We run a 300 mm wafer fab and are short of floor space for moving pods between tools. We need an overhead hoist transport vehicle, with a length of the ceiling track that it runs on.

1. Volume: 300 sets a year, each one vehicle and 1,600 mm of track.
2. Load: front-opening pods to SEMI E47.1, E57 and E62, up to 420 mm wide and 10 kg full, lifted by the 142 mm square top flange.
3. Delivery: load ports to SEMI E15.1, 900 mm high, with the SEMI E84 optical handshake. Some ports stand up to 4 degrees out of line. Shelves on one side of the track hold pods with centres up to 400 mm from its centreline.
4. A pick or a place takes 15 s at most.
5. A travelling vehicle leaves 3.0 m clear above the floor.
6. Route: straights, forks and curves of 500 mm radius. Speed 2.5 m/s or more; emergency stop from full speed within 1.5 m.
7. Duty: day and night, with service every six months.
8. Cleanroom at 20 to 25 °C. Wear dust must not fall on pods.
9. If power fails, a raised pod stays up. A pod that comes loose on the way must not fall or lose its door.
10. Size in travel: 1,100 mm long, 550 mm wide, and 1,050 mm from the vehicle's underside to the top of the track's supports.
11. Mass with a full pod: 105 kg at most, for the ceiling's sake.
12. Ceiling: M12 rods in pairs, 200 mm apart across the track; pairs 1,100 mm apart along it.
13. Cost: 30,000 euros a set for parts and assembly, and no more than 100,000 euros for tooling in all.

The designer's answer:

**What ports and route ask for**

The hoist gets a stroke of 2,500 mm. The pod then travels with its pin plane 3,400 mm above the floor, and the vehicle's underside hangs at 3,377 mm. I rate the hoist for 12 kg, a fifth above the heaviest pod. With a gripper of about 4 kg it lifts 16 × 9.81 = 157 N.

The pod hangs between two end housings, which hold most of the electrics. The bay between their walls is 490 mm wide.

**Getting round a 500 mm curve**

The axles stand 374 mm apart. On a rigid chassis each wheel would point asin(187/500) = 22 degrees off the curve and scrub. So each axle sits in its own bogie, which swivels 22 degrees each way on a kingpin. Four guide rollers between the rails steer it.

One driven axle would carry half the weight. At a grip of 0.4 it brakes at 2 m/s² and needs 2.5²/(2 × 1.96) = 1.6 m, which is too far. I drive both. Each has a 400 W servo with a 6:1 hollow-shaft gearbox and 125 mm wheels. At 3.2 m/s the wheels turn at 489 rpm and the motors at 2,930 rpm.

**Choosing a way at a fork**

Moving rails would put a mechanism in the ceiling at every fork, and vehicles would wait for it. Instead each bogie carries two rollers above its axle. A crank throws them 70 mm to one side or the other of an overhead guide. It stops at its dead centres, so a side push cannot turn it back.

**Power without rubbing**

Collector shoes wear, right above the pods. A battery costs charging time in a day-and-night duty. So four fixed cables carry alternating current along the track, and ferrite pickups under the bogies draw power from them without contact. A capacitor bank covers the peaks.

**Reaching a shelf without tipping over**

The pod's centre starts 40 mm off the track's centreline, and a 420 mm slide takes it to 460 mm. One stage for the required 360 mm would need 360 + 140 for the blocks + 28 for buffers = 528 mm in all. That squeezes into 550 mm, but greased rail ends with their buffers would stand some 60 mm out of the body on each side. Two stages of 210 mm use 350 mm rails. A ball screw moves the middle stage, and a belt doubles the motion.

With a 10 kg pod out, the centre of mass lies an estimated 156 mm from the centreline, beyond the far wheels at 110 mm. Ballast 180 mm out on the other side would weigh 92 × 46/290 = 15 kg and bring the vehicle to 107 kg, over the limit. Instead, two rollers in the top plate bear up against a strip under the near rail. At 12 kg the centre lies at about 162 mm, and each roller takes 94 × 9.81 × 52/213/2 = 113 N. They stand 0.5 mm clear in travel.

**Lifting level on three belts**

A fourth belt could hang slack; three always share the load. Round rope on a 60 mm drum needs 13 turns, and at 4 mm pitch it would wander 53 mm sideways. Flat 20 mm belts wind on themselves and stay in line. Three drums on one shaft are wound alike, so they pay out alike and the gripper stays level. The price is speed: as the wound radius falls from 42.6 to 33.1 mm, the hoist slows from 1.1 to 0.87 m/s.

The motor's spring brake holds 1.5 × 12 = 18 N m at the drums. The load asks for 157 × 0.0426 = 6.7 N m. A turning ring above the hoist gives 5 degrees each way. The hoist's shell is a tub under the drums, which catches most of what belts and drums shed.

**Keeping hold of the pod**

Two stainless hands overlap the flange by 13 mm a side on ledges 130 mm long, and open 8.5 mm clear of it. Their worm gear locks itself.

In travel, a bar at each end swings 40 mm under a pod 390 mm wide, and a blade comes before its door. If a loose 12 kg pod lands on the four links with five times its weight, each takes 147 N. Its root then sees 147 × 120/(18 × 5²/6) = 235 MPa. Aluminium 6061 yields at about 275 MPa, so these links are 7075.

**Making 300 sets on a small tooling budget**

Castings and large injection-moulded shells would use up the tooling money. Instead:

- Most load-carrying plates and blocks are milled from aluminium plate, with edge holes drilled in a jig. The guard deck is alike on both faces and serves both ends.
- Walls and sheet brackets are laser-cut and folded, mostly with an inside radius of one thickness. The side panels are laser-cut, and their ends rolled.
- End covers are ABS sheet bent hot. The hoist's shell is vacuum-formed, with 1.5 degrees of draft.
- Rails and cable holders are extruded, since their sections are constant.
- Moulds are kept to small or simple pieces: polyurethane treads, moulded onto their hubs, the pickups' bobbins and the rubber bumper strips.

The narrow temperature range lets acetal gears keep their fit, and they run without grease. Motors, amplifiers, guides, ball screw, bearings, belts, cable chain and sensors are bought.

**Order of assembly**

1. Build the bogies on the bench. Fit tilt rollers and kingpin housings to the top plate, lower the kingpins into their housings and lock them from below. Shim the tilt rollers on a gauge track.
2. Fit slide, ball screw and cable chain under the plate, then turning ring and winch.
3. Build each end wall with its guards and electrics; screw it on, wire and test.
4. Fit covers and panels, and roll the vehicle into the open end of the track.
5. Hang the gripper on the belts and level it.

**Check against the brief**

- Volume: not shown yet. 300 sets a year are about six a week; the hours for milling, wiring and assembly have to be set against that before release.
- Pods: mass met, since the hoist is rated for 12 kg. Width missed for the widest: with the guards open a 420 mm pod has 32 mm to the nearest screw head on each side, but the closed guards' side rollers stand 393 mm apart and their blades 392 mm, and a pod's foot and door frame may be no wider than that. Before release, rollers and blades must leave (420 − 390)/2 = 15 mm more room on each side, so that a 420 mm pod gets the gaps that a 390 mm one has now. As a loose 390 mm pod can then slide 15 mm further aside and the blades' hooks cover only 9 mm of its door, the hooks must also reach 15 mm further in; whether they still fold away into the end housings, and whether the guards still hold a 390 mm pod and its door, is then to be tested. Cutting the blades narrower isn't enough: when closed, their guide slots end 201 mm from the pod's middle, inside a 420 mm pod's edge at 210 mm, so crank, guide pillar and slot have to be laid out anew. The model that follows still has the narrower guards and the shorter hooks.
- Ports and shelves: met, with 5 degrees of turn and 460 mm of reach, on one side only. Turned to the full, the gripper passes the crossbar between the end walls by only 5.5 mm, so its sway there is to be tested, as is the handshake.
- Pick or place: to be tested. Down and up take 2 × 2.5 s, guards 2 × 0.6 s, hands 0.5 s and the slide 2 × 0.84 s. That is 8.4 s before ramps and handshake.
- Floor clearance: met, 3,377 mm against 3,000.
- Speed: 3.2 m/s by calculation. Stop: 3.2²/(2 × 3.9) = 1.3 m at a grip of 0.4. That leaves 0.19 m, or 0.06 s, for relay and drives to react, and braking shifts weight to the rear axle. Reaction time and each axle's share of the braking are still to be worked out; if the stop then exceeds 1.5 m, the top speed must come down. Both to be tested.
- Curves and forks: the curve asks for 21.96 degrees of swivel, and the guide rollers' play of 0.1 mm a side adds up to 0.07, so 22 degrees may fall short. How far bogies and cables can really turn must be established before release, and room made where they touch. Curve and fork sections, with the overhead guide, are not part of this set; running through both is to be tested.
- Six months between services, dust, and cooling at 25 °C: to be tested.
- Power failure: met, with 2.7 times the holding torque needed. Loose pod: to be tested.
- Size: met. Length is 975 mm over front bumper and rear reflector, width 474 mm over aerial and service socket, height 938 mm, against 1,100, 550 and 1,050 mm.
- Mass: about 92 kg with a 10 kg pod, estimated; to be weighed.
- Ceiling rods: met, with pairs 200 mm apart across the track and 1,100 mm apart along it.
- Cost: not costed. Plate, folded sheet, formed shells and bought drives serve it. Quotes for parts and assembly have to be held against 30,000 euros a set, and those for moulds, forms and dies against 100,000 euros, before the design is released.

Weak spots, of which I accept the first. The last two hold needs that are still missed: the model that follows lacks the strip sensors and the shrouds, and no vehicle is released without them.

- At full reach the hoist sinks an estimated 2.6 to 3.6 mm, and 1.7 mm more midway between supports.
- The outer power cables must end 400 mm before a curve, so there only the inner pickups feed. Where the near rail is the outer one, the strip for the tilt rollers ends there too, and the slide must stay in. The travel drives stay locked unless the near panel's two sensors find the middle stage at home and the carriage's sensor finds its flag. Sensors beside the tilt rollers must also find the strip before the slide's drive is released; their places in the top plate, clear of the slide, their cables and their inputs have to be worked out.
- The covers have no interlock. They may come off only in the workshop, a minute after switching off. Everything behind them that carries 300 V must be finger-safe, so the bare power boards need shrouds, which may cost some cooling. Their height over the boards' parts and their openings for plugs and air have to be worked out, and the boards' heat under them tried.

design.py (build123d, millimetres) builds the pieces and their assembly, and ends with product, the parts list, where each made piece names the folder of its shop programs. Its other words: bodies: what moves as one, the first standing still; joins: how the copies of a body hold; joints: a tree, each at 0 in the pose drawn; stops: copies that meet at the end of a range; loops: pins that close a linkage; couples: gears, screws, belts and cables; springs: their two ends; cables: drawn only; order: each copy with the way it comes from, and how far; show: about six seconds of the product at work; stands: false if it is held, hung or bolted down; mounted: what a wall, door or bench holds; yearly: how many are made in a year; spec: the ratings, loads, sizes and flows of such a product; turn: leaves its place by turning; drives: what moves each axis; tools: tool points with their payload; harnesses: wires and cables with their ends, holds and runs, cut to length. Part 1 of 8:

FILE: design.py
"""Overhead hoist transport vehicle for 300 mm wafer pods, on a length of its ceiling track.

x runs along the track, +x ahead. Heights count from the underside of the end housings.
"""
from collections import defaultdict
from functools import cache
from math import acos, atan2, copysign, cos, degrees, hypot, pi, radians, sin, sqrt, tan

from build123d import *


def grid(us, vs):
    return [(u, v) for u in us for v in vs]


def both(size):
    return (-size, size)


def in_a_row(count, pitch):
    return [(k - (count - 1) / 2) * pitch for k in range(count)]


def corners(u, v, about=(0, 0)):
    return [(about[0] + a, about[1] + b) for a, b in grid(both(u), both(v))]


def polar(radius, angle, about=(0, 0)):
    return (about[0] + radius * cos(radians(angle)), about[1] + radius * sin(radians(angle)))


def circle_of(count, diameter, start=0, about=(0, 0)):
    return [polar(diameter / 2, start + k * 360 / count, about) for k in range(count)]


def heading(start, end):
    return degrees(atan2(end[1] - start[1], end[0] - start[0]))


def meshing(turn, teeth, toward, mate_teeth, near=0):
    """The turn, nearest the one wanted, at which a gear meshes with one that is turned so and has it toward that angle."""
    pitch = 360 / mate_teeth
    exact = toward + 180 + pitch / 2 - (turn - toward) * teeth / mate_teeth
    return near + (exact - near + pitch / 2) % pitch - pitch / 2


# Stock and standard parts
LID_T, HATCH_T, THIN_T, BRACKET_T, WALL_T, PANEL_T, FLOOR_T, PLATE_T = 1.21, 1.52, 1.9, 2.28, 2.66, 3.04, 4.76, 6.35
FIT = 0.02  # off a shaft that slips into its bore, or off a hole that grips a dowel
CLEAR = {3: 3.4, 4: 4.5, 5: 5.5, 6: 6.6}
PITCH = {3: 0.5, 4: 0.7, 5: 0.8, 6: 1}
BEARINGS = {"626": (6, 10.2, 19, 6), "688": (8, 10.6, 16, 5), "608": (8, 12.5, 22, 7), "6800": (10, 12.9, 19, 5),
            "6804": (20, 23.8, 32, 7), "6904": (20, 25.6, 37, 9), "6004": (20, 27, 42, 12)}  # bore, inner ring, outside, width
SEATS = {number: outside - 0.01 for number, (_, _, outside, _) in BEARINGS.items()}  # M7 to N7
WIDTHS = {number: width for number, (_, _, _, width) in BEARINGS.items()}
LEAD_IN = 0.5  # at the mouth of a bearing's seat
GUIDE_RAIL_H, GUIDE_SEAT, GUIDE_H = {9: 6.5, 15: 10}, {9: 3, 15: 5.5}, {9: 10, 15: 16}  # miniature ball guides
GUIDE_BLOCK = {9: (29, 20, 2), 15: (42, 32, 4)}  # length, width, gap below
GUIDE_HOLES = {9: (5, 7.5), 15: (10, 12.5)}  # half pitches along and across
GUIDE_TAP = {9: 3.5, 15: 4.5}  # depth of a block's holes, which are tapped M3 x 3 and M3 x 4
GUIDE_PITCH = 40
KEY_L, KEYS = 20, {20: (6, 6, 3.5, 2.8), 24: (8, 7, 4, 3.3)}  # DIN 6885 A, by the shaft: width, height, depth in shaft and in hub
CLIP_D, CLIP_W, CLIP_T = 9.6, 1.1, 1  # groove and thickness of a DIN 471 10
THRUST_D, THRUST_H, LOCK_NUT_H = 35, 10, 10  # a 51104 and its M20 x 1 nut
BACKLASH, WASHER_T = 0.08, 0.8
STEPPER_W, STEPPER_PILOT, STEPPER_HOLES = 42, 22, corners(15.5, 15.5)  # NEMA 17
STEPPERS = {"Steering": (60, 0), "Guard": (40, -90), "Turn": (68, -90)}  # length, and the way that the socket looks
GEARBOX_HALF, GEARBOX_SEAT, GEARBOX_HOLES = 32.5, 24.5, corners(23, 23)
PIN_D, BUSH_D = 5, 7  # shoulder screws as link pins, in polymer bushes
CLINCH_HOLE, STANDOFF_HOLE, STANDOFF_H, BOARD_T = {4: 5.4, 5: 6.4}, 4.2, 10, 1.6
BUFFER_D, BUFFER_H, BUFFER_SEAT = 14, 12, 7
END_SENSOR_W, END_SENSOR_H, END_SENSOR_HOLES, SENSOR_GAP, BARREL_L, BARREL_THREAD = 8, 7, grid((9, 19), [0]), 1, 42, 31
SADDLE_SEAT, SADDLE_H, MOUNT_H, TIE_HOLE, TIE_SPAN = 2, 7, 4, 4, 10
GROMMETS = {"Wall": (20, 12, WALL_T), "Lid": (28, 24, LID_T)}  # hole, bore, sheet

# Pod, to SEMI E47.1, E57 and E62, from its wafers' axis and the plane of the port's pins
POD_Y, POD_Z = 40, 23
POD_HALF, POD_REAR, POD_DOOR, POD_H = 195, -158, 166, 337
FLANGE_HALF, FLANGE_T = 71, 7
POD_PINS, POD_GROOVE = [(-115, 80), (115, 80), (0, -120)], 14.5
DOOR_W, DOOR_H, DOOR_Z = 365, 307, 166.5
HOIST_STROKE = 2500  # down to the load port

# Track
TRACK_START, TRACK_L, TRAVEL = -400, 1600, 800
RAIL_Z, RAIL_IN, RAIL_OUT, RAIL_H, RAIL_LIP, RAIL_STEP = 765, 90, 160, 27, 18, 140
YOKE_XS, YOKE_W, YOKE_H, YOKE_POST, YOKE_BEAM = (5, 1105), 31.75, 173, 22, 25
YOKE_SCREW_X, YOKE_SCREW_Y, HANGER_Y = 8, 146, 100
FEEDER_Y, FEEDER_D, FEEDER_ZS = 69, 9, (-59.5, -32.5)  # from the rail's top; a pickup comes 8.6 nearer in a curve, and still clears by 2.9
FEEDER_LOW, FEEDER_WALL, FEEDER_GUARD_T, FEEDER_SCREW_Y = -79, 2.5, 3, 118
TRACK_SLOT = 72  # between the feeder guards; in a curve a kingpin housing clears the inner one by 5.9
RAIL_BOX, RAIL_WALL, RAIL_DECK, RAIL_SOLE = (95, 136), 4, 6, 7  # the box under the rail's head
RAIL_FOOT, HOLDER_BACK, HOLDER_GROOVE = FEEDER_LOW + FEEDER_GUARD_T + 2 * FEEDER_WALL, 92, 3
FEEDER_SCREW_XS = [TRACK_L / 2 + x for x in in_a_row(5, 370)]
MARK_OUT, MARK_SCREW_XS, MARK_SCREW_Z = 184, FEEDER_SCREW_XS[::2], -9

# Bogies, from the kingpin's axis and the rail's top
BOGIE_X = 187
WHEEL_D, WHEEL_W, WHEEL_Y, TREAD_T = 125, 30, 95, 6  # all treads are antistatic, 95 Shore A, and earth the vehicle to the rails
HUB_NOSE, HUB_BOSS, HUB_WEB, HUB_RIM = 25, 46, 18, 6
CAP_D, CAP_T, CAP_SEAT, CAP_HOLES = 46, 4, 24, circle_of(6, 34, 30)
AXLE_Z, AXLE_D, JOURNAL_D, AXLE_SHOULDER, AXLE_HALF, WHEEL_KEY_Y = WHEEL_D / 2, 24, 20, 73, 118.5, 104
BASE_Z, BASE_T, BASE_HALF, BASE_REAR, BASE_FRONT = 3, 12, 85, -115, 108
BASE_TOP = BASE_Z + BASE_T
BASE_PLAN = [(BASE_FRONT, BASE_HALF, 6), (-96, BASE_HALF, 10), (BASE_REAR, 60, 10), (BASE_REAR, 30, 6), (-60, 30, 10)]  # its far half
BLOCK_HALF, BLOCK_T, BLOCK_SCREW_X = 30, 20, 20
BLOCK_HOLES = corners(BLOCK_SCREW_X, BASE_HALF - BLOCK_T / 2)
BLOCK_DOWELS = corners(9, BASE_HALF - BLOCK_T / 2)
BRIDGE_Z, BRIDGE_T = AXLE_Z + GEARBOX_HALF, 6
BRIDGE_TOP = BRIDGE_Z + BRIDGE_T
ROLLER_D, ROLLER_HUB, ROLLER_W, SPACER_H = 42, 32, 18, 6
GUIDE_ROLLERS = corners(85, RAIL_IN - ROLLER_D / 2 - 0.1)
BRANCH_X, BRANCH_THROW, BRANCH_T, BRANCH_HALF = 55, 35, 6, 17
# In a curve one branch roller may bear 364 N alone: 20 N m of yaw and 6 of pitch on a long size 15 block that is rated 58
BRANCH_BLOCK_L, BRANCH_HOLES, BRANCH_ROOF, BRIDGE_FRONT = 59, corners(12.5, 12.5), 4, 52
# That force presses the carriage's legs on two lugs of the bridge with 4 MPa; the crank's pin is then 0.4 clear on either side
BRANCH_LUG_XS, BRANCH_LUG_L, BRANCH_LUG_H, CRANK_SLOT, CRANK_RELIEF = (17, 26), 12, 7, 6.1, 6.8
BRANCH_RAIL_L = BRANCH_BLOCK_L + 2 * BRANCH_THROW
BRANCH_SENSORS = [Pos(28, y) for y in both(BRANCH_THROW + BRANCH_HALF + SENSOR_GAP + END_SENSOR_W / 2)]  # their leads run ahead, clear of the wheels
BOGIE_SADDLES = {end: grid(xs, [-end * 48]) for end, xs in ((-1, (-52, 48, 98)), (1, (-52, 22)))}  # for the cable trunk, across from the steering driver
# Screwed saddles hold the trunks where their swivel loops begin: on the steering stand, on a bracket behind, and between the pickups
STAND_SADDLE, TRUNK_SADDLE, CARRIER_SADDLE_Z = (11, 34), (-140, 39, 50), -36
TRUNK_BRACKET_W, TRUNK_BRACKET_HOLES = 15, grid((-108, -88), [TRUNK_SADDLE[1]])
STEER_X, STAND_H, STAND_T = 82, 72, 6
STAND_HOLES = corners(12, 27)
STEER_BOX, STEER_BOX_H, STEER_BOX_HOLES = {end: (85, end * 66) for end in (-1, 1)}, 84, grid(both(12), [10])  # in front on the far side
WHEEL_GUARD_AT, WHEEL_GUARD_TURN, WHEEL_GUARD_HOLES = (-100, 64), 40, [(-9, 15), (9, 15)]
KINGPIN_HOLES, KINGPIN_HEAD = circle_of(4, 38), 6
TOWER_D, TOWER_TOP, TOWER_FLANGE, TOWER_WEB, TOWER_HOLES = 43, 746, 10, 4, circle_of(4, 57, 45)
TOWER_STEP = TOWER_WEB + WIDTHS["6804"] + LEAD_IN
CORE_HALF, CORE_Y, CORE_Z, CORE_W, CORE_H, CORE_BACK, CORE_LEG = 52, 26, -46, 53, 54, 6, 10
PICKUP_HALF, CARRIER_HOLES, CARRIER_SEAT = CORE_HALF + 1, corners(35, 14), -30
BOBBIN_WALL, BOBBIN_EYE, BOBBIN_EAR_T, BOBBIN_SCREW_Y, BOBBIN_DRAFT, BOBBIN_R = 1.5, 5.8, 2, -8, 0.6, 0.5
COIL_Y, COIL_W, COIL_BUILD, COIL_TURNS = CORE_BACK + BOBBIN_WALL, 18, 12, 40
COIL_NOSE_Y, COIL_NOSE_L, COIL_NOSE_W, COIL_LEAD_PITCH = COIL_Y + 7.5, 8, 8, 6

# Body. Its plan, on the covers' inside: straight sides, a slant and a flat end
BODY_HALF, BODY_END, SLANT_X, SLANT, SIDE_R, END_R = 202, 389, 289, 38, 62, 42
COVER_T, COVER_EDGE, COVER_TOP, SEAM_Z = 3, 250, 632, 479
COVER_SCREW_X = 260
COVER_SCREW_ZS = {1: (21, 250, 480), -1: (111, 289, 469, 489, 560)}  # front end, rear end
AERIAL_Z = 12
TOP_Z, TOP_T, TOP_END = 668, 12, 318
TOP_FACE = TOP_Z + TOP_T
KINGPIN_Z = RAIL_Z + BASE_TOP
KINGPIN_THREAD = (TOP_Z - 22 - KINGPIN_Z, TOP_Z - 8 - KINGPIN_Z)  # M20 x 1
KINGPIN_RELIEF = (TOP_Z + 12 - KINGPIN_Z, TOWER_TOP - 10 - KINGPIN_Z)
BAND_Z, BAND_END = 643, 45  # the side panels' upper band, and how far it runs along the slant
BAY_HALF, WALL_FLANGE, WALL_TOP_FLANGE, WALL_TOP_HALF = 245, 22.5, 28, 150
WALL_BACK = BAY_HALF + WALL_T
WALL_HOLES = grid([262], both(75))
# A gusset in each corner of a wall takes the housing's sway to the top plate: 31 N m at the drives' peak, 520 N on a screw
GUSSET_Y, GUSSET_T, GUSSET_L, GUSSET_H, GUSSET_TOE, GUSSET_SCREW_XS, GUSSET_SCREW_ZS = 191.5, 9.53, 37, 95, 15, (7, 30), (-85, -24)
GUSSET_TOP_HOLES = grid([WALL_BACK + x for x in GUSSET_SCREW_XS], both(GUSSET_Y))
GUSSET_WALL_HOLES = grid(both(GUSSET_Y), [TOP_Z + z for z in GUSSET_SCREW_ZS])
WALL_OPENING = [(-122, 7, 2), (180, 7, 2), (180, 57, 2), (122, 57), (122, 77, 2), (12, 77, 2), (12, 26), (-122, 26, 2)]
VENT_W, FLOOR_VENTS = 10, {1: [((366, 8), (366, 66)), ((336, -90), (336, -30))], -1: [((-332, 6), (-332, 76)), ((-324, 100), (-324, 150)), ((-366, -92), (-324, -92))]}
CABLE_HOLE, CABLE_HOLE_D, BUSH_GRIP, BUSH_BARB, BUSH_NECK = (298, 0), 24, 15, 0.35, TOP_T + 0.2
CHANNEL_Y, CHANNEL_W, CHANNEL_DEPTH, CHANNEL_DROP = -145, 28, 9, (274, 308)  # for the cables from end to end
CHANNEL_SCREWS = grid(both(200), [CHANNEL_Y + y for y in both(CHANNEL_W / 2 + 4.5)])
POST_XS, POST_W, POST_H, POST_SCREW_ZS = (-233, 209), 16, 92, (585, 659)
POST_Y = -BODY_HALF + 16
FAR_PANEL_HOLES = grid(in_a_row(3, 235), [TOP_Z + TOP_T / 2])
PANEL_SENSORS, PANEL_SENSOR_HOLES = [(-62.5, 628), (104.5, 628)], [(-3.5, 14.5), (3.5, -14.5)]
SLIDE_SENSOR_HOLES = [(x, -z) for x, z in PANEL_SENSOR_HOLES]
PANEL_SOCKET, HOME_FLAG, PANEL_WINDOW, PANEL_LOW = (-42, 618), (-95, 623), (40, 83, 660, 674), 496
NEAR_PANEL_EDGE = [(-238, PANEL_LOW), (-221, 586), (-221, 639, 2), (-156, 639, 2), (-156, 578), (-150, 578), (-143, 596, 2), (-12, 596), (-4, 610, 2),
                   (57, 610, 2), (57, 597), (164, 597, 2), (164, 587, 2), (143, 587), (150, 566), (224, 566, 2), (241, PANEL_LOW)]
FAR_PANEL_EDGE = [(-240, PANEL_LOW), (-226, 586), (-226, TOP_Z - 4, 4)]  # its rear half
BUMPER_R, BUMPER_T, BUMPER_Z = 120, 8, 654
BUMPER_HOLES, BAND_SCREWS = grid([300], (-110, -45, 45, 110)), (105, 165)
BUMPER_EYE, BUMPER_SIDE_EYE = [(412, -42, 6), (454, -22, 6)], [(402, 56, 4), (446, 40, 4), (402, 98, 4)]  # openings in its plate
BUMPER_TONGUE = (278, 310, 122)  # from, to and half width, under the top plate
CONTACT_START, CONTACT_T, CONTACT_ZS = 58, 4, (-8, 6)  # the switch strip in the bumper
CROSSBAR_W, CROSSBAR_HOLES = 19.05, [(-191.5, 10)]
CROSSBAR_BEVEL = 7  # leads a swaying gripper past it
REFLECTOR_Y, REFLECTOR_Z, REFLECTOR_L, REFLECTOR_H = 55, 490, 105, 140
REFLECTOR_HOLES = [(16, 20), (16, 120)]
HATCH_S, HATCH_Z, HATCH_W, HATCH_H = 82, 25, 66, 114  # along the slant
HINGE_Z, HINGE_OUT, HINGE_T = HATCH_H + 1, 3, 1.5
HINGE_HOLES, LEAF_HOLES = grid(both(9), [HINGE_Z + 10]), grid(both(9), [HINGE_Z - 12])
KNOB_AT, CATCH_HOLES = (14, 30), grid(both(14), [-9])
NOTCH_S, NOTCH_Y, NOTCH_H, PORT_LINK_HOLES = 29, -134, 33, [(-162, 20), (-150, 20)]
WINDOW_S, WINDOW_Z, WINDOW_H, WINDOW_T = 76, 258, 90, 2
LAMP_AT, STOP_BUTTON_S, STOP_BUTTON_Z, RESET_BUTTON_Z = (-88, 100), 66, 200, 155
CONSOLE_X = 372
CONSOLE = {"Display": (35, 90, 66, 40), "Remote receiver": (-41, 84, 28, 18), "Pendant socket": (-41, 46, 28, 22)}  # y, z, width, height
CONSOLE_FEET = grid([382], (-10, 60))
SCANNER_X, SCANNER_HOLES = 402, corners(17, 17)
MARK_SCANNER_AT, MARK_SCANNER_HOLES = (278, 172), [(-15, 0), (15, 0)]
SWITCH_IN, SWITCH_T, SWITCH_H, SWITCH_HOLES = 24, 22, 96, [(-15, 0), (15, 0)]
SWITCH_W, SWITCH_LEVER = 44, (*both(10), 55, 85)
SHROUD_SIDES, SHROUD_H, SHROUD_LIP = (-51, 46), 162, 9.5
GRILLE_HALF, GRILLE_FLANGE, GRILLE_SLOT, GRILLE_SLOTS, GRILLE_HOLES = 112, 16, 4, in_a_row(27, 8), BUMPER_HOLES[1:3]

# Electrics on the walls: width, height, depth, and places (y, z) in the front and rear end
UNIT_SIZES = {"Servo amplifier": (44, 150, 80), "Slide amplifier": (44, 150, 80), "Converter": (160, 50, 45),
              "Distance sensor": (60, 64, 110), "Contactor": (45, 64, 70), "Guard driver": (86, 40, 22),
              "Capacitor bank": (220, 110, 90), "Radio": (70, 100, 30), "Brake chopper": (100, 30, 36)}
WALL_UNITS = {1: {"Servo amplifier": [(45, 535)], "Slide amplifier": [(108, 535)], "Converter": [(0, 398)],
                  "Distance sensor": [(0, 303)], "Contactor": [(70, 205)], "Brake chopper": [(85, 130)], "Guard driver": [(-60, 115)]},
              -1: {"Servo amplifier": grid((45, 108), [535]), "Capacitor bank": [(0, 372)], "Radio": [(110, 228)], "Guard driver": [(-60, 115)]}}
UNIT_EAR, UNIT_EAR_T, SOCKET_H, FIN_PITCH, FIN_GAP, CAN_D, CAN_PITCH = 6, 3, 3, 8, 5, 50, 54
AMPLIFIER_SOCKETS = {"encoder": (26, 0, "pluggable 3.81 5"), "motor": (-5, 0, "pluggable 5.08 7"), "control": (-40, 0, "pluggable 3.81 7"), "bus": (-65, 0, "pluggable 5.08 3")}
MOTOR_PLUG, ENCODER_PLUG = "Micro-Fit 2x4", "Micro-Fit 2x3"  # on every servo, so that it is changed without drawing its cables
DRIVER_SOCKETS = {"motor": (-28, 0, "Micro-Fit 2x2"), "sensors": (-2, 0, "Micro-Fit 2x3"), "control": (26, 0, "Micro-Fit 2x4")}
SOCKETS = {"Servo amplifier": AMPLIFIER_SOCKETS, "Slide amplifier": AMPLIFIER_SOCKETS, "Guard driver": DRIVER_SOCKETS,
           "Converter": {"in": (-58, 0, "pluggable 5.08 2"), "out": (58, 0, "pluggable 5.08 4")},
           "Contactor": {"main": (0, 16, "pluggable 5.08 4"), "coil": (0, -18, "Micro-Fit 2x2")},
           "Slide motor case": {"motor": (35, 6, MOTOR_PLUG), "encoder": (50, 6, ENCODER_PLUG)},
           "Capacitor bank": {"bus": (-54, 0, "pluggable 5.08 3")},
           "Brake chopper": {"bus": (-36, 0, "pluggable 5.08 2")},
           "Radio": {"data": (12, -30, "RJ45"), "supply": (-16, -30, "Micro-Fit 2x1")}}
BOARD_SIZES = {"Power board": (140, 170), "Control board": (200, 140), "Node board": (80, 100), "Hoist board": (80, 100), "Gripper board": (110, 40)}
BUS_PINS, SCREEN = ("+24V", "GND", "CANH", "CANL", "STO1", "STO2"), "SHIELD"  # at every drive and board; the cable's screen takes the next pin
GRIPPER_PINS = ("+24V_GRIP", "GND", "LINK_A", "LINK_B")  # through the slip ring and a belt
LAN_JACK, BOARD_PROPS = (-82, 25), {"Control board": grid([20], both(65))}  # further standoffs, beside the plugs
WALL_BOARDS = {1: {"Power board": (-70, 535), "Node board": (-95, 308)}, -1: {"Power board": (-70, 535), "Control board": (-40, 225)}}
DIN_L, DIN_W, DIN_H, DIN_T, DIN_HOLES = 140, 35, 7.5, 1, grid(both(63), [0])  # top-hat rail, EN 60715
DIN_SIZES = {"End stop": (6, 45, 28), "Terminal": (5.2, 60, 30), "Earth terminal": (5.2, 60, 30), "Fuse terminal": (6.2, 60, 56),
             "Fuse holder": (17.5, 78, 58), "Inrush limiter": (22.5, 78, 58), "Safety relay": (22.5, 90, 85)}
DIN_TIERS = {name: (5, 12, 19) if name == "Safety relay" else (5, 12) for name in DIN_SIZES}  # rows of clamps, from either end
DIN_RAILS = {1: (-49, 200), -1: (75, 120)}
DIN_ROWS = {1: ["End stop", "Safety relay", "Fuse holder", *["Fuse terminal"] * 2, *["Terminal"] * 3, "Earth terminal", "Inrush limiter", "End stop"],
            -1: ["End stop", *["Terminal"] * 5, "Earth terminal", "End stop"]}
LACING_L, LACING_H, LACING_FOOT, LACING_BARS = 466, 12, 52, {1: grid(both(168), [370]), -1: [(-168, 370)]}
LINK_TIE, AERIAL_TIE, BUMPER_TIE = (0, 146), (168, 172), (90, 275)  # cable ties through the walls
LACING_HOLES = grid([0], in_a_row(3, LACING_L / 2 - 8))
EARTH_STUD, WALL_GROMMETS = (-128, 100), grid(both(165), [634])
EARTH_TAB_KNEE, EARTH_TAB_BEND = (7, 0), 30

# Drop guards, as in the front end. A pod of 12 kg that falls on them puts 145 N on a link's tip: 230 MPa in the link, 240 in its
# shaft, and 370 N on the floor's bush
SWING_A, SWING_B, SWING_L, SWING_START, SWING = (295, 165), (295, 47), 130, 255, 75
SWING_Z, SWING_T, SWING_HUB, SWAY_ROLLERS, SWAY_H, SWAY_CORE = 13, 5, 11, [(86.5, -14), (86.5, 14)], 16, 14
DECK_Z, DECK_T, SHAFT_SHOULDER, SHAFT_FLAT = 46, 14, 10.5, 3.5
# Gears and links are pinned through, so that the bar stands where the sensors find the lid crank. 1.2 N m puts 3 MPa on a gear's hub
CROSS_PIN_D, LINK_HUB_D, LINK_PIN_Z = 3, 20, 7
FOOT_BUSH_Z, FOOT_Z, FOOT_SHOULDER = FLOOR_T - 3.4, 1.8, 5.3  # the links' shafts stand in bushes in the floor
DECK_TOP = DECK_Z + DECK_T
DECK_HOLES = grid((-105, -55, -5), [DECK_Z + DECK_T / 2])
DECK_PLAN = [(WALL_BACK, -120), (310, -120, 10), (360, -15, 10), (360, 132, 10), (296, 186, 10), (WALL_BACK, 186)]
DECK_WINDOW = [(270, -92, 8), (300, -92, 8), (338, 8, 8), (270, 8, 8)]
PILLARS = [(300, -108), (350, -5), (345, 112)]
PINION_TEETH, GUARD_TEETH, GEAR_W, GEAR_BOSS, GEAR_HUB, GEAR_HUB_D = 18, 50, 8, 4, 8, 28  # module 1
GUARD_MOTOR_AT = (SWING_B[0] + (PINION_TEETH + GUARD_TEETH) / 2, SWING_B[1])
LID_SHAFT = (SWING_B[0] - 14, SWING_B[1] + 48)
LID_CRANK_L, LID_CRANK_T, LID_GUIDE = 65, 8, (268, 172)
LID_CRANK_START = meshing(SWING_START, GUARD_TEETH, heading(SWING_B, LID_SHAFT), GUARD_TEETH, -15)
LID_CRANK_Z = DECK_TOP + GEAR_BOSS + GEAR_W + GEAR_HUB
GEAR_PIN_Z, BLADE_Z = LID_CRANK_Z - GEAR_HUB / 2, LID_CRANK_Z + LID_CRANK_T
BLADE_PLAN = [(-7, -7, 6), (96, -7, 10), (124, -24, 10), (160, -9, 5), (155, 3, 5), (132, -6.5, 2), (129, 7, 4), (-7, 7, 6)]
BLADE_SLOT = grid((50, 122.5), [0])
GUARD_SENSORS = [polar(42, LID_CRANK_START + angle, LID_SHAFT) for angle in (0, SWING)]

# Slide: two stages, the lower one doubled by a belt
SLIDE_STROKE, STAGE_T, STAGE_X, STAGE_HALF = 420, 12, 108, 194
STAGE_Z = TOP_Z - GUIDE_H[15] - STAGE_T
CARRIAGE_Z = STAGE_Z - GUIDE_H[15] - STAGE_T
UPPER_RAIL_X, LOWER_RAIL_X, SLIDE_RAIL_Y, SLIDE_RAIL_L, SLIDE_BLOCK_YS = 88, 58, -5, 350, (-159, -61)
SLIDE_BUFFER_YS = [SLIDE_RAIL_Y + y for y in both((SLIDE_RAIL_L + BUFFER_D) / 2)]
IDLER_D, IDLER_W, IDLER_SHAFT, BELT_W, BELT_T = 26, 25, 10, 20, 0.8
SLIDE_IDLER_Y, IDLER_PIN_HALF, IDLER_PIN_ROUND, IDLER_PIN_SCREW, IDLER_PIN_T = 170, 28, IDLER_W / 2 + 2, 22, 3
CLAMP_Y, CLAMP_HALF, CLAMP_L, CLAMP_T, CLAMP_HOLES = 125, 20, 20, FLOOR_T, grid(both(15), [0])
TAKE_UP = 4  # between the carriage's two clamps, which a screw draws together
TENSION_Y = CLAMP_L + TAKE_UP - CLAMP_Y
BELT_PAD_H = GUIDE_H[15] + STAGE_T / 2 - IDLER_D / 2 - BELT_T
SCREW_X, SCREW_Z, SCREW_LEAD = 165, 618, 5
SCREW_NEAR, SCREW_FAR, SLIDE_MOTOR_Y, SLIDE_MOTOR_L, NUT_Y = -186, 64, 128, 102, -160
NUT_D, NUT_HOLES, SLIDE_MOTOR_PILOT, SLIDE_MOTOR_HOLES = 24, corners(9, 14), 30, circle_of(2, 46, 45)
# Two dowels take the thrust and its moment from the nut's bracket: 1540 N on the outer one at the drive's peak, 37 MPa in its hole
NUT_BRACKET_HEEL, NUT_BRACKET_HOLES, NUT_BRACKET_DOWELS = 104.5, grid((121, 133), [NUT_Y - 10]), grid((111, 149), [NUT_Y - 10])
NUT_FLOAT, DOWEL_DEPTH = 0.5, 8  # the nut finds the screw's line before its flange is drawn tight
TAIL_SEAT, TAIL_FLOAT = BEARINGS["688"][2] + FIT, 1.5  # the screw's tail bearing slides in its seat, and stands clear of the floor
SUPPORT_HOLES = grid((SCREW_X - 12, SCREW_X + 12), [SCREW_NEAR - 6])
MOTOR_BLOCK_HOLES = corners(12, 16, (SCREW_X, SLIDE_MOTOR_Y - 24))
COUPLING_L, COUPLING_SCREWS = 24, (5, 19)
CHAIN_X, CHAIN_TOP, CHAIN_W, CHAIN_H, CHAIN_PITCH, CHAIN_BEND = -179, 640, 56, 20, 33, 30
CHAIN_LINKS = [0] * 8 + list(range(CHAIN_BEND, 180, CHAIN_BEND)) + [180] * 2  # how far each has turned round the bend
CHAIN_BENDS = ([CHAIN_BEND] * 6, [12.5, *[31] * 5, 12.5])  # at its pivots, with a link or a pivot at the apex
CHAIN_FIXED_Y, CHAIN_SCREW_X, CHAIN_PLAY = 108, 20, 3
CHAIN_MOVING_Y = CHAIN_FIXED_Y - CHAIN_PITCH * (CHAIN_LINKS.count(0) - CHAIN_LINKS.count(180))
CHAIN_LOW = CHAIN_TOP - CHAIN_PITCH / tan(radians(CHAIN_BEND / 2))  # the top of its lower run
HANGER_HOLES, HANGER_TIE = grid([-130], (CHAIN_MOVING_Y - 12, CHAIN_MOVING_Y + 12)), (-81, 560)
STAGE_PLAN = [(-STAGE_X, -STAGE_HALF, 5), (128, -STAGE_HALF, 5), (143, -182, 8), (158, -182, 5), (158, -160, 5), (STAGE_X, -128, 12),
              (STAGE_X, STAGE_HALF, 5), (-STAGE_X, STAGE_HALF, 5)]
STAGE_WINDOW = (*both(30), *both(95))
CARRIAGE_PLAN = [(-106, -185, 5), (80, -185, 5), (80, POD_Y + 70, 30), (-80, POD_Y + 70, 30),
                 (-80, CHAIN_MOVING_Y + 22, 10), (-140, CHAIN_MOVING_Y + 22, 5), (-140, CHAIN_MOVING_Y - 22, 5), (-106, CHAIN_MOVING_Y - 22, 10)]
HOME_SENSOR, HOME_PAD_T = (HOME_FLAG[0], -163), 8
THRUST_Y, THRUST_WALL, BEARING_CAP_HOLES = 6, 20, corners(15, 15)  # the ball screw's pair of bearings, in the motor block

# With the slide out and the rated load on, the centre of mass lies at y = 162, beyond the far wheels at 110. Two rollers in the
# top plate then rise against the guard under the near rail's box, with 115 N each. Each kingpin bears 62 N m, which is 91 MPa at its
# shoulder and 940 N on each bearing; a guide block pulls with 720 N. The top plate sees 13 MPa, the middle stage 19 and the carriage 6.
# The hoist sinks by 2.6 to 3.6, of which 0.9 is the rollers' gap, and midway between two yokes by 1.7 more
TILT_ROLLERS, TILT_D, TILT_W, TILT_GAP = grid(both(130), [-103]), 22, 12, 0.5
TILT_SHIM = 1.2  # the gap is set on a gauge track, 1.2 either way, by peeling the shims under the pins
TILT_PIN_HALF, TILT_PIN_ROUND, TILT_PIN_SCREW, TILT_SHOULDER = 18, TILT_W / 2 + 2, 13, 12.5
TILT_Z = RAIL_Z + FEEDER_LOW - TILT_GAP - TILT_D / 2
TILT_SEAT = TILT_Z - TILT_SHIM - TOP_Z
TILT_PIN_HOLES = [(x, y + dy) for x, y in TILT_ROLLERS for dy in both(TILT_PIN_SCREW)]

# Turning ring and hoist, from the pod's axis
TURN, RING_TEETH, RING_GEAR_T, RING_H = 5, 142, 14, 15
RING_OUTER_HOLES, RING_INNER_HOLES = circle_of(8, 105, 22.5), circle_of(8, 65, 22.5)
RING_Z, TURN_MOTOR_AT = CARRIAGE_Z - RING_H, (-48, 64)
HOIST_HALF, HOIST_NEAR, HOIST_FAR, HOIST_R, HOIST_Z, HOIST_TOP, DRAFT = 200, -218, 138, 20, 437, 578, 1.5
HOIST_STEPS = ((-130, 490), (160, 555))  # where the shell's top steps down, and to what height
HOIST_EDGE_R, GRIPPER_EDGE_R, TRIM_R, BELT_SLOT = 7, 6, 3, 7
HOIST_BUTTONS, HOIST_SIGHT_HOLES = [(-36, 514), (-4, 527), (31, 545)], grid(both(73), [512])
HOIST_PLATE_Z, HOIST_PLATE_T, HOIST_PLATE_YS, HUB_SEAT = 566, 10, (-110, 96), 50
CHEEK_X, CHEEK_T, CHEEK_TOP_YS, CHEEK_FOOT_YS = 111, 15, (-95, -20, 80), (-85, 30)
CHEEK_NEAR, CHEEK_HEEL, CHEEK_FAR, CHEEK_WINDOW = -115, -80, 116, (45, 100, -25, 35)  # from the drum shaft
CHEEK_MID = CHEEK_X + CHEEK_T / 2
# The hoist's cables are held on a screwed saddle, and by ties through pairs of holes in lid, tray and switch bracket
CHEEK_SADDLE, LID_TIES, TRAY_TIE, BRACKET_TIE = (10, -51), [(-40, -192), (65, -184)], (-30, 522), (65, 530)
# The raised gripper docks with two conical buffers in the cheeks' feet. They give 0.8 under the hoist's peak pull
DOCKS, DOCK_D, DOCK_TIP = grid(both(CHEEK_MID), [-60]), 11, 4.5
DRUM_Y, DRUM_Z, DRUM_CORE, DRUM_FLANGE = -20, 505, 60, 90
DRUM_FLAT, DRUM_CLAMP_HOLES = 24, grid(both(6), [0])
BELT_TURNS, BELT_LAYER, BELT_CORDS = 14, 0.9, 10  # more than two of the turns stay on the drum
WOUND_R = DRUM_CORE / 2 + BELT_TURNS * BELT_LAYER
DRUM_TURN = 360 * (WOUND_R - sqrt(WOUND_R ** 2 - BELT_LAYER * HOIST_STROKE / pi)) / BELT_LAYER  # the radius falls by a layer each turn
HOIST_RATIO = HOIST_STROKE / DRUM_TURN  # mm a degree, the mean over the stroke
BELT_X, BELT_NEAR, BELT_FAR = 96, -130, 76
BELT_R = (IDLER_D + BELT_T) / 2
NEAR_IDLER, FAR_IDLER = (BELT_NEAR + BELT_R, 532), (BELT_FAR - BELT_R, 458)
BELTS = [(-BELT_X, BELT_NEAR), (BELT_X, BELT_NEAR), (0, BELT_FAR)]
DRUM_BOSS, WIRE_WAY_R, WIRE_WAY_D = 36, 20.5, 3.5
SLIP_RING_X, SLIP_RING_STAY, PILLAR_H = -44, 36, 27
SLACK_W, SLACK_HOLES, SLACK_ROLLER = 10, [(-11, 3), (11, 13)], (22, 20.6)  # a V3 microswitch, 0.6 past its operating point
SLACK_SLOT, SLACK_SET = (9, -9), 1.2  # each switch is set by swinging it about its first hole
NEAR_SLACK, FAR_SLACK = (-80.5, 522), (71.5, 493.5)
NEAR_SLACK_HOLES = [(NEAR_SLACK[0] - u, NEAR_SLACK[1] + v) for u, v in (*SLACK_HOLES, SLACK_SLOT)]
FAR_SLACK_HOLES = [(FAR_SLACK[0] - u, FAR_SLACK[1] - v) for u, v in SLACK_HOLES]
SLACK_BRACKET_HOLES = grid([19], (63, 79))
# The home mark's edge lies over the sensor at zero: it sees steel all through one half of the turn, and none through the other
TURN_MARK_R, TURN_MARK_D, TURN_MARK_DEPTH = 62, 11, 4
TURN_SENSOR, TURN_MARK = [polar(TURN_MARK_R, -45 + angle) for angle in (0, TURN)]
TURN_STOP, TURN_STOP_D, TURN_STOP_SLOT, TURN_STOP_DEPTH = (0, -TURN_MARK_R), 6, 7, 5  # a pin in a slot of the ring gear ends the turn
TURN_SHAFT_D = 8  # a stall puts 284 N on the pinion and 126 MPa in this shaft
GEAR_GUARD_HOLES = [polar(83, angle) for angle in (45, 225, 315)]
TRAY_Y, TRAY_Z, TRAY_HOLES, HOIST_SENSOR = -138, 450, grid((-55, 0, 55), [-101]), (0, -122)
TRAY_BOARD, TRAY_DRIVER, LID_GROMMET = (-36, 508), (42, 508), (-163, 82)
# The look-down sensor rides on the hoist. Its fan lies across the track and leans inward: it passes the raised pod by 5, and meets
# the port 70 from the pod's axis, well inside the place where the pod will stand
LOOK_DOWN_Z, LOOK_DOWN_OUT, LOOK_DOWN_LEAN, LOOK_DOWN_SIZE, LOOK_DOWN_HOLES = 480, 27, 3, (26, 74, 32), grid([0], both(32))
LOOK_DOWN_SOCKET = (-21, -24, 18)

# Gripper, from the pod's axis
GRIPPER_Z, GRIPPER_BASE_T, GRIPPER_KNEE, GRIPPER_TOP, GRIPPER_TUCK, GRIPPER_WALL = 365, 6, 408, 433, 8, 2.5
GRIPPER_FLOOR = GRIPPER_Z + GRIPPER_BASE_T
GRIPPER_NEAR = -206
GRIPPER_WAIST, TAIL_HALF, TAIL_END = -15, 125, 115
GRIPPER_SHELL_HOLES = grid(both(183), (-170, -50)) + grid(both(70), [98])
HAND_RAIL_Y, HAND_RAIL_L, CARRIER_X, CARRIER_HALF, CARRIER_T, HAND_BLOCK_SEAT = 50, 200, 63, 10, 10, 7
CARRIER_Z = GRIPPER_FLOOR + GUIDE_H[9]
HAND_HALF, HAND_T, HAND_REACH, HAND_LEAD, HAND_HEEL, HAND_SCREW_Y = 35, 6, 15, 2, 3, 20
LEDGE_HALF, HAND_NOSE = 65, 3  # the pod sits firm to 2.4 m/s2 across, and the open hands find a flange that is 11.5 aside
GRIP_Y, GRIP_CRANK, GRIP_TURN, GRIP_CRANK_Z, GRIP_LINK_Z = -88, 20, 70, 398, 406
GRIP_LINK_L = hypot(CARRIER_X, GRIP_CRANK)
HAND_STROKE = GRIP_CRANK * sin(radians(GRIP_TURN)) + sqrt(GRIP_LINK_L ** 2 - (GRIP_CRANK * cos(radians(GRIP_TURN))) ** 2) - CARRIER_X
GRIP_MOTOR_HOLES = grid(both(9), (-24, 9))
CONE_LIFT, CONE_BUSH_H, CONE_SPRING_L, CONE_BUSH_HOLES = 4, 24, 20, circle_of(3, 47, 90)
CONE_SPRING_D, CONE_WIRE, CONE_SPRING_FREE = 13.5, 0.8, 28
CONE_CLIP_Z = GRIPPER_FLOOR + CONE_BUSH_H - POD_Z - POD_H
ANCHOR_T, ANCHOR_SCREW_X, ANCHOR_CLAMP_Z, BELT_BAR_T = 12, 12, 30, 8
TAB_HALF, TAB_LOW, TAB_Z, TAB_HOLES = 36, 317, GRIPPER_FLOOR + PILLAR_H, grid(both(20), [-183])
TAB_SLIT, GRIPPER_LEDGE = (*both(TAB_HALF + 4), PILLAR_H - 6, PILLAR_H + 7), GRIPPER_TUCK + 15
GRIPPER_BOARD_AT = (110, -165)
HAND_SENSORS = [Pos(x, -HAND_RAIL_Y - GUIDE_BLOCK[9][1] / 2 - SENSOR_GAP) * Rot(0, 0, -90) for x in (53, 94)]
CONE_SENSOR_HOLES = grid([0], both(36))

UP, DOWN, NEAR, FAR, AHEAD, BEHIND = (0, 0, 1), (0, 0, -1), (0, -1, 0), (0, 1, 0), (1, 0, 0), (-1, 0, 0)
ADD, CUT, CENTRE = Mode.ADD, Mode.SUBTRACT, [(0, 0)]


# ---------------------------------------------------------------- Sketches and features
# A sketch across X has the coordinates (y, z), across Y (x, z), across Z (x, y).

def shifted(points, by):
    return [(u + by[0], v + by[1]) for u, v in points]


def mirrored(points, u=1, v=1):
    """Half an outline followed by its mirror image."""
    return [*points, *[(u * p[0], v * p[1], *p[2:]) for p in reversed(points)]]


def outline(points):
    """A polygon; a third number rounds that corner."""
    with BuildSketch() as sketch:
        Polygon(*[p[:2] for p in points], align=None)
        for u, v, radius in (p for p in points if len(p) > 2 and p[2]):
            fillet(min(sketch.vertices(), key=lambda c: hypot(c.X - u, c.Y - v)), radius)
    return sketch.sketch


def oblong(u0, u1, v0, v1, radius=0):
    return outline([(u0, v0, radius), (u1, v0, radius), (u1, v1, radius), (u0, v1, radius)])


def discs(diameter, points):
    with BuildSketch() as sketch:
        with Locations(*points):
            Circle(diameter / 2)
    return sketch.sketch


def slot(start, end, width):
    with BuildSketch() as sketch:
        with Locations(((start[0] + end[0]) / 2, (start[1] + end[1]) / 2)):
            SlotCenterToCenter(hypot(end[0] - start[0], end[1] - start[1]), width, rotation=heading(start, end))
    return sketch.sketch


def hexagon(across_flats):
    return outline(circle_of(6, across_flats / cos(radians(30))))


def blended(radius, *sketches):
    """Sketches joined into one, with the corners between them rounded."""
    own = [Vector(corner) for part in sketches for corner in part.vertices()]
    with BuildSketch() as sketch:
        for part in sketches:
            add(part)
        fillet([corner for corner in sketch.vertices() if min((Vector(corner) - other).length for other in own) > 0.01], radius)
    return sketch.sketch


def folded(path, thickness):
    """The section of a bent sheet that lies left of the path. A third number is the bend's inside radius, else one thickness."""
    ways = [heading(a, b) for a, b in zip(path, path[1:])]
    face, back = [], []
    for point, before, after in zip(path, [ways[0], *ways], [*ways, ways[-1]]):
        turn = (after - before + 180) % 360 - 180
        inside = point[2] if len(point) > 2 else thickness
        radii = (0, 0) if not turn else (inside + thickness, inside) if turn > 0 else (inside, inside + thickness)
        face.append((*point[:2], radii[0]))
        back.append((*polar(thickness / cos(radians(turn / 2)), before + turn / 2 + 90, point), radii[1]))
    return outline(face + back[::-1])


def toothed(teeth):
    """Involute teeth of module 1 and 20 degrees, the first on +x."""
    pitch, pressure = teeth / 2, radians(20)
    base, tip, root = pitch * cos(pressure), pitch + 1, pitch - 1.25
    foot = max(base, root)

    def flank(radius, tooth, side):
        roll = acos(base / max(radius, base))
        half = (pi / 2 - BACKLASH) / teeth + tan(pressure) - pressure - tan(roll) + roll
        return polar(radius, tooth * 360 / teeth + side * degrees(half))

    edges = []
    for k in range(teeth):
        for side in (-1, 1):
            edges.append(Edge.make_three_point_arc(*(flank(r, k, side) for r in (foot, pitch, tip))))
            if foot > root:
                edges.append(Edge.make_line(flank(root, k, side), flank(foot, k, side)))
        edges.append(Edge.make_three_point_arc(flank(tip, k, -1), flank(tip, k, 0), flank(tip, k, 1)))
        edges.append(Edge.make_line(flank(root, k, 1), flank(root, k + 1, -1)))
    return Face(Wire(edges))


def across(axis, at):
    return {"X": Plane.YZ.offset(at), "Y": Plane.XZ.offset(-at), "Z": Plane.XY.offset(at)}[axis]


def pad(sketch, start, end, axis="Z", mode=ADD):
    """Extrudes a sketch between two places on an axis."""
    extrude(across(axis, min(start, end)) * sketch, abs(end - start), dir={"X": AHEAD, "Y": FAR, "Z": UP}[axis], mode=mode)


def pocket(sketch, start, end, axis="Z"):
    pad(sketch, start, end, axis, CUT)


def boss(diameter, start, end, points=CENTRE, axis="Z"):
    pad(discs(diameter, points), start, end, axis)


def drill(diameter, start, end, points=CENTRE, axis="Z"):
    pocket(discs(diameter, points), start, end, axis)


def tap(size, face, bottom, points=CENTRE, axis="Z"):
    """Blind threads; the core hole runs three pitches deeper."""
    drill(size, face, bottom, points, axis)
    drill(size - PITCH[size], face, bottom + copysign(3 * PITCH[size], bottom - face), points, axis)


def counterbore(size, face, seat, back, points=CENTRE, axis="Z"):
    drill(CLEAR[size], face, back, points, axis)
    drill({3: 6, 4: 8, 5: 9.5, 6: 11}[size], face, seat, points, axis)


def funnel(wide, narrow, mouth, toward, points, axis):
    """Cuts a cone of 90 degrees between two diameters."""
    inward = Vector({"X": AHEAD, "Y": FAR, "Z": UP}[axis]) * copysign(1, toward - mouth)
    with Locations(*[Plane(across(axis, mouth).from_local_coords(p), z_dir=inward) for p in points]):
        Cone(wide / 2, narrow / 2, (wide - narrow) / 2, align=(Align.CENTER, Align.CENTER, Align.MIN), mode=CUT)


def countersink(size, face, back, points=CENTRE, axis="Z", sunk=0):
    """Through holes for ISO 10642 heads that end at face; the cone runs on so far above them."""
    drill(CLEAR[size], face, back, points, axis)
    funnel(2.24 * size + 2 * sunk, size, face - copysign(sunk, back - face), back, points, axis)


def bearing_seat(number, mouth, floor, points=CENTRE, axis="Z"):
    drill(SEATS[number], mouth, floor, points, axis)
    funnel(SEATS[number] + 2 * LEAD_IN, SEATS[number], mouth, floor, points, axis)


def turned(profile, mode=ADD):
    """Revolves a profile of (radius, z) about Z."""
    revolve(Plane.XZ * outline(profile), Axis.Z, mode=mode)


def shaft(steps, start, lead_in=0.5):
    """A stepped shaft along Z from (diameter, where it ends), with chamfered ends."""
    profile, z = [], start
    for diameter, end in steps:
        profile += [(diameter / 2, z), (diameter / 2, end)]
        z = end
    first, last = profile[0][0], profile[-1][0]
    turned([(0, start), (first - lead_in, start), (first, start + lead_in), *profile[1:-1], (last, z - lead_in), (last - lead_in, z), (0, z)])


def keyseat(diameter, z, side=1):
    width, _, depth, _ = KEYS[diameter]
    reach = (KEY_L - width) / 2
    pocket(slot((0, z - reach), (0, z + reach), width), side * (diameter / 2 - depth), side * diameter, "X")


def keyway(diameter, start, end):
    width, _, _, depth = KEYS[diameter]
    drill(diameter, start, end)
    pocket(oblong(0, diameter / 2 + depth, *both(width / 2)), start, end)


def facing(point, way, x_way=None):
    """A place whose z axis points the given way."""
    return Location(Plane(point, x_dir=x_way, z_dir=way))


def on_slant(along, out=0):
    """A point on the front far slant of the body's plan, out from the covers' inside."""
    return polar(out, 90 - SLANT, polar(along, -SLANT, (SLANT_X, BODY_HALF)))


def plan_corners(out=0):
    """The two rounded corners of the front far quarter of the plan."""
    end_y = BODY_HALF - (BODY_END - SLANT_X) * tan(radians(SLANT))
    return [(SLANT_X + out * tan(radians(SLANT / 2)), BODY_HALF + out, SIDE_R + out),
            (BODY_END + out, end_y + out * tan(radians(45 - SLANT / 2)), END_R + out)]


def slant_face(along, z, out, end=1, side=1):
    """A place on one of the four slants: z outward, y up."""
    (x, y), (nx, ny) = on_slant(along, out), polar(1, 90 - SLANT)
    return facing((end * x, side * y, z), (end * nx, side * ny, 0), (-side * ny, end * nx, 0))


def slant_opening(along, low, top, radius, end, side, reach):
    """Cuts the rounded end of an opening square through a slant; a positive reach runs toward the nose."""
    far = -reach * end * side
    extrude(slant_face(along, 0, 0, end, side) * outline([(0, low, radius), (far, low), (far, top), (0, top, radius)]), 8, both=True, mode=CUT)


def bumper_nose(out):
    """Where the two slants meet, with the nose's radius."""
    x, y = on_slant(0, out)
    return (x + y / tan(radians(SLANT)), 0, BUMPER_R - COVER_T + out)


def rail_holes(length):
    return in_a_row((length - 10) // GUIDE_PITCH + 1, GUIDE_PITCH)


def slide_rail_holes(x):
    return grid(both(x), [SLIDE_RAIL_Y + y for y in rail_holes(SLIDE_RAIL_L)])


def slide_block_holes(x):
    return [hole for block in grid(both(x), SLIDE_BLOCK_YS) for hole in corners(*GUIDE_HOLES[15][::-1], block)]


def unit_holes(name, about=(0, 0)):
    width, height, _ = UNIT_SIZES[name]
    return shifted(grid(both(width / 2 - 15) if width > 100 else [0], both(height / 2 + UNIT_EAR)), about)


def board_holes(name, about=(0, 0), end=1):
    """On the rear wall a board faces the other way."""
    return corners(*(size / 2 - 5 for size in BOARD_SIZES[name]), about) + shifted([(end * x, y) for x, y in BOARD_PROPS.get(name, ())], about)


def tie_holes(points, angle=0):
    """A pair of holes for a cable tie about each point."""
    return [hole for point in points for hole in circle_of(2, TIE_SPAN, angle, point)]


def console_holes(name):
    return grid(both(CONSOLE[name][2] / 2 - 5), [0])


HATCH_FACE = slant_face(HATCH_S, HATCH_Z, COVER_T, -1, -1)
STOP_BUTTON_FACE, RESET_BUTTON_FACE = [slant_face(STOP_BUTTON_S, z, COVER_T) for z in (STOP_BUTTON_Z, RESET_BUTTON_Z)]
SOCKET_FACES = {"Steering driver": facing((19, 0, 44), AHEAD, UP), "Slide motor case": facing((20, 0, 0), AHEAD, FAR),
                **{name: facing((0, 0, depth), UP, FAR if "amplifier" in name else AHEAD) for name, (_, _, depth) in UNIT_SIZES.items()}}
SWITCH_PLACE = slant_face(HATCH_S, FLOOR_T + LID_T, -SWITCH_IN, -1, -1) * Rot(-90, 0, 0)
BAND_OUT = COVER_T - BUMPER_T
BAND_SCREW_FACES = {side: [slant_face(s, -PLATE_T / 2, BAND_OUT, 1, side) for s in BAND_SCREWS] for side in (-1, 1)}
HOIST_WALL_WAY = (0, -cos(radians(DRAFT)), -sin(radians(DRAFT)))
HOIST_BUTTON_FACES, HOIST_SIGHT_FACES = [[facing((x, HOIST_NEAR + (HOIST_TOP - z) * tan(radians(DRAFT)), z - HOIST_Z), HOIST_WALL_WAY, AHEAD) for x, z in points]
                                         for points in (HOIST_BUTTONS, HOIST_SIGHT_HOLES)]
LOOK_DOWN_HEEL = Pos(HOIST_HALF - (HOIST_TOP - LOOK_DOWN_Z) * tan(radians(DRAFT)), 0, LOOK_DOWN_Z - HOIST_Z) * Rot(0, LOOK_DOWN_LEAN, 0)
*LOOK_DOWN_SCREW_FACES, LOOK_DOWN_PLUG_FACE = [Rot(0, DRAFT - LOOK_DOWN_LEAN, 0) * facing((0, y, z), BEHIND, FAR)
                                               for y, z in (*grid(both(26), [15]), (-LOOK_DOWN_SOCKET[1], -LOOK_DOWN_SOCKET[2]))]


# ---------------------------------------------------------------- Standard parts

def make_cap_screw(size, length):
    head, key = {3: (5.5, 2.5), 4: (7, 3), 5: (8.5, 4), 6: (10, 5)}[size]
    with BuildPart() as screw:
        shaft([(size, 0), (head, size)], -length, size / 10)
        pocket(hexagon(key), 0.45 * size, size)
    return screw.part


def make_button_screw(size, length):
    head, height, key = {3: (5.7, 1.65, 2), 4: (7.6, 2.2, 2.5), 5: (9.5, 2.75, 3), 6: (10.5, 3.3, 4)}[size]
    with BuildPart() as screw:
        turned([(0, -length), (size / 2, -length), (size / 2, 0), (head / 2, 0), (head / 2, height, 0.85 * height), (0, height)])
        pocket(hexagon(key), 0.3 * height, height)
    return screw.part


def make_flat_screw(size, length):
    with BuildPart() as screw:
        turned([(0, -length), (size / 2, -length), (size / 2, -0.62 * size), (1.12 * size, 0), (0, 0)])
        pocket(hexagon({3: 2, 4: 2.5, 5: 3}[size]), -0.45 * size, 0)
    return screw.part

def make_set_screw(size, length):
    with BuildPart() as screw:
        shaft([(size, 0)], -length, size / 10)
        pocket(hexagon(size / 2), -size / 2, 0)
    return screw.part


def make_shoulder_screw(length):
    with BuildPart() as screw:
        shaft([(4, 0), (PIN_D, length), (9, length + 3.5)], -4, 0.4)
        pocket(hexagon(2.5), length + 1.5, length + 3.5)
    return screw.part


def make_nut(size):
    flats, height = {3: (5.5, 2.4), 4: (7, 3.2), 8: (13, 4), 12: (18, 6), 16: (24, 8)}[size]
    with BuildPart() as nut:
        pad(hexagon(flats), 0, height)
        edge = 0.06 * flats
        turned([(size / 2, 0), (flats / 2 - 0.1, 0), (0.6 * flats, edge), (0.6 * flats, height - edge), (flats / 2 - 0.1, height), (size / 2, height)], Mode.INTERSECT)
    return nut.part


def ring(bore, outside, height):
    with BuildPart() as part:
        boss(outside, 0, height)
        drill(bore, 0, height)
    return part.part


def make_inner_ring(number):
    bore, shoulder, _, width = BEARINGS[number]
    return ring(bore, shoulder, width)


def make_outer_ring(number):
    _, shoulder, outside, width = BEARINGS[number]
    return ring(shoulder + 0.6, outside, width)


def make_thrust_seat():
    return ring(JOURNAL_D + 1, THRUST_D, THRUST_H / 2)


def make_thrust_runner():
    return ring(JOURNAL_D, THRUST_D - 0.5, THRUST_H / 2)


def make_lock_nut():
    with BuildPart() as nut:
        turned([(10, 0), (14, 0), (16, 2), (16, LOCK_NUT_H), (10, LOCK_NUT_H)])
        with PolarLocations(16, 4):
            Box(4, 4, 20, mode=CUT)
    return nut.part


def make_washer():
    return ring(4.3, 9, WASHER_T)


def make_spring_washer():
    return ring(6.4, 12, 0.5)


def make_link_bush(length):
    return ring(PIN_D + 0.05, BUSH_D + 2 * FIT, length)


def make_circlip():
    with BuildPart() as clip:
        add(ring(CLIP_D, 12.8, CLIP_T))
        pocket(oblong(0, 7, *both(0.8)), 0, CLIP_T)
    return clip.part


def make_standoff():
    return ring(3, STANDOFF_HOLE, STANDOFF_H)


def make_clinch_nut(size):
    with BuildPart() as nut:
        boss({4: 7.9, 5: 8.7}[size], 0, 2)
        boss(CLINCH_HOLE[size], -0.9, 0)
        drill(size, -0.9, 2)
    return nut.part


def make_clinch_stud():
    with BuildPart() as stud:
        boss(4, 0, 12)
    return stud.part


def make_dowel(diameter, length):
    with BuildPart() as pin:
        shaft([(diameter, length)], 0, diameter / 10)
    return pin.part


def make_tie_saddle():
    """The cable lies along x, and the tie passes under it."""
    with BuildPart() as saddle:
        pad(oblong(*both(5), *both(7.5), 1), 0, SADDLE_H)
        pocket(oblong(*both(2.5), SADDLE_SEAT, 5.2), *both(7.5), "Y")
        counterbore(3, SADDLE_H, SADDLE_SEAT, 0)
    return saddle.part


def make_tie_mount():
    """Self-adhesive; the cable lies along x."""
    with BuildPart() as mount:
        pad(oblong(*both(6.5), *both(6.5), 1), 0, 1.2)
        pad(oblong(*both(4), *both(2.5)), 0, MOUNT_H)
        pocket(oblong(*both(2.5), 1.2, MOUNT_H - 1.2), *both(2.5), "Y")
    return mount.part


def make_grommet(name):
    hole, inside, sheet = GROMMETS[name]
    bore, groove, lip = inside / 2, hole / 2, hole / 2 + 1.5
    with BuildPart() as grommet:
        turned([(bore, -2, 1), (lip, -2, 1), (lip, 0), (groove, 0), (groove, sheet), (lip, sheet), (lip, sheet + 2, 1), (bore, sheet + 2, 1)])
    return grommet.part
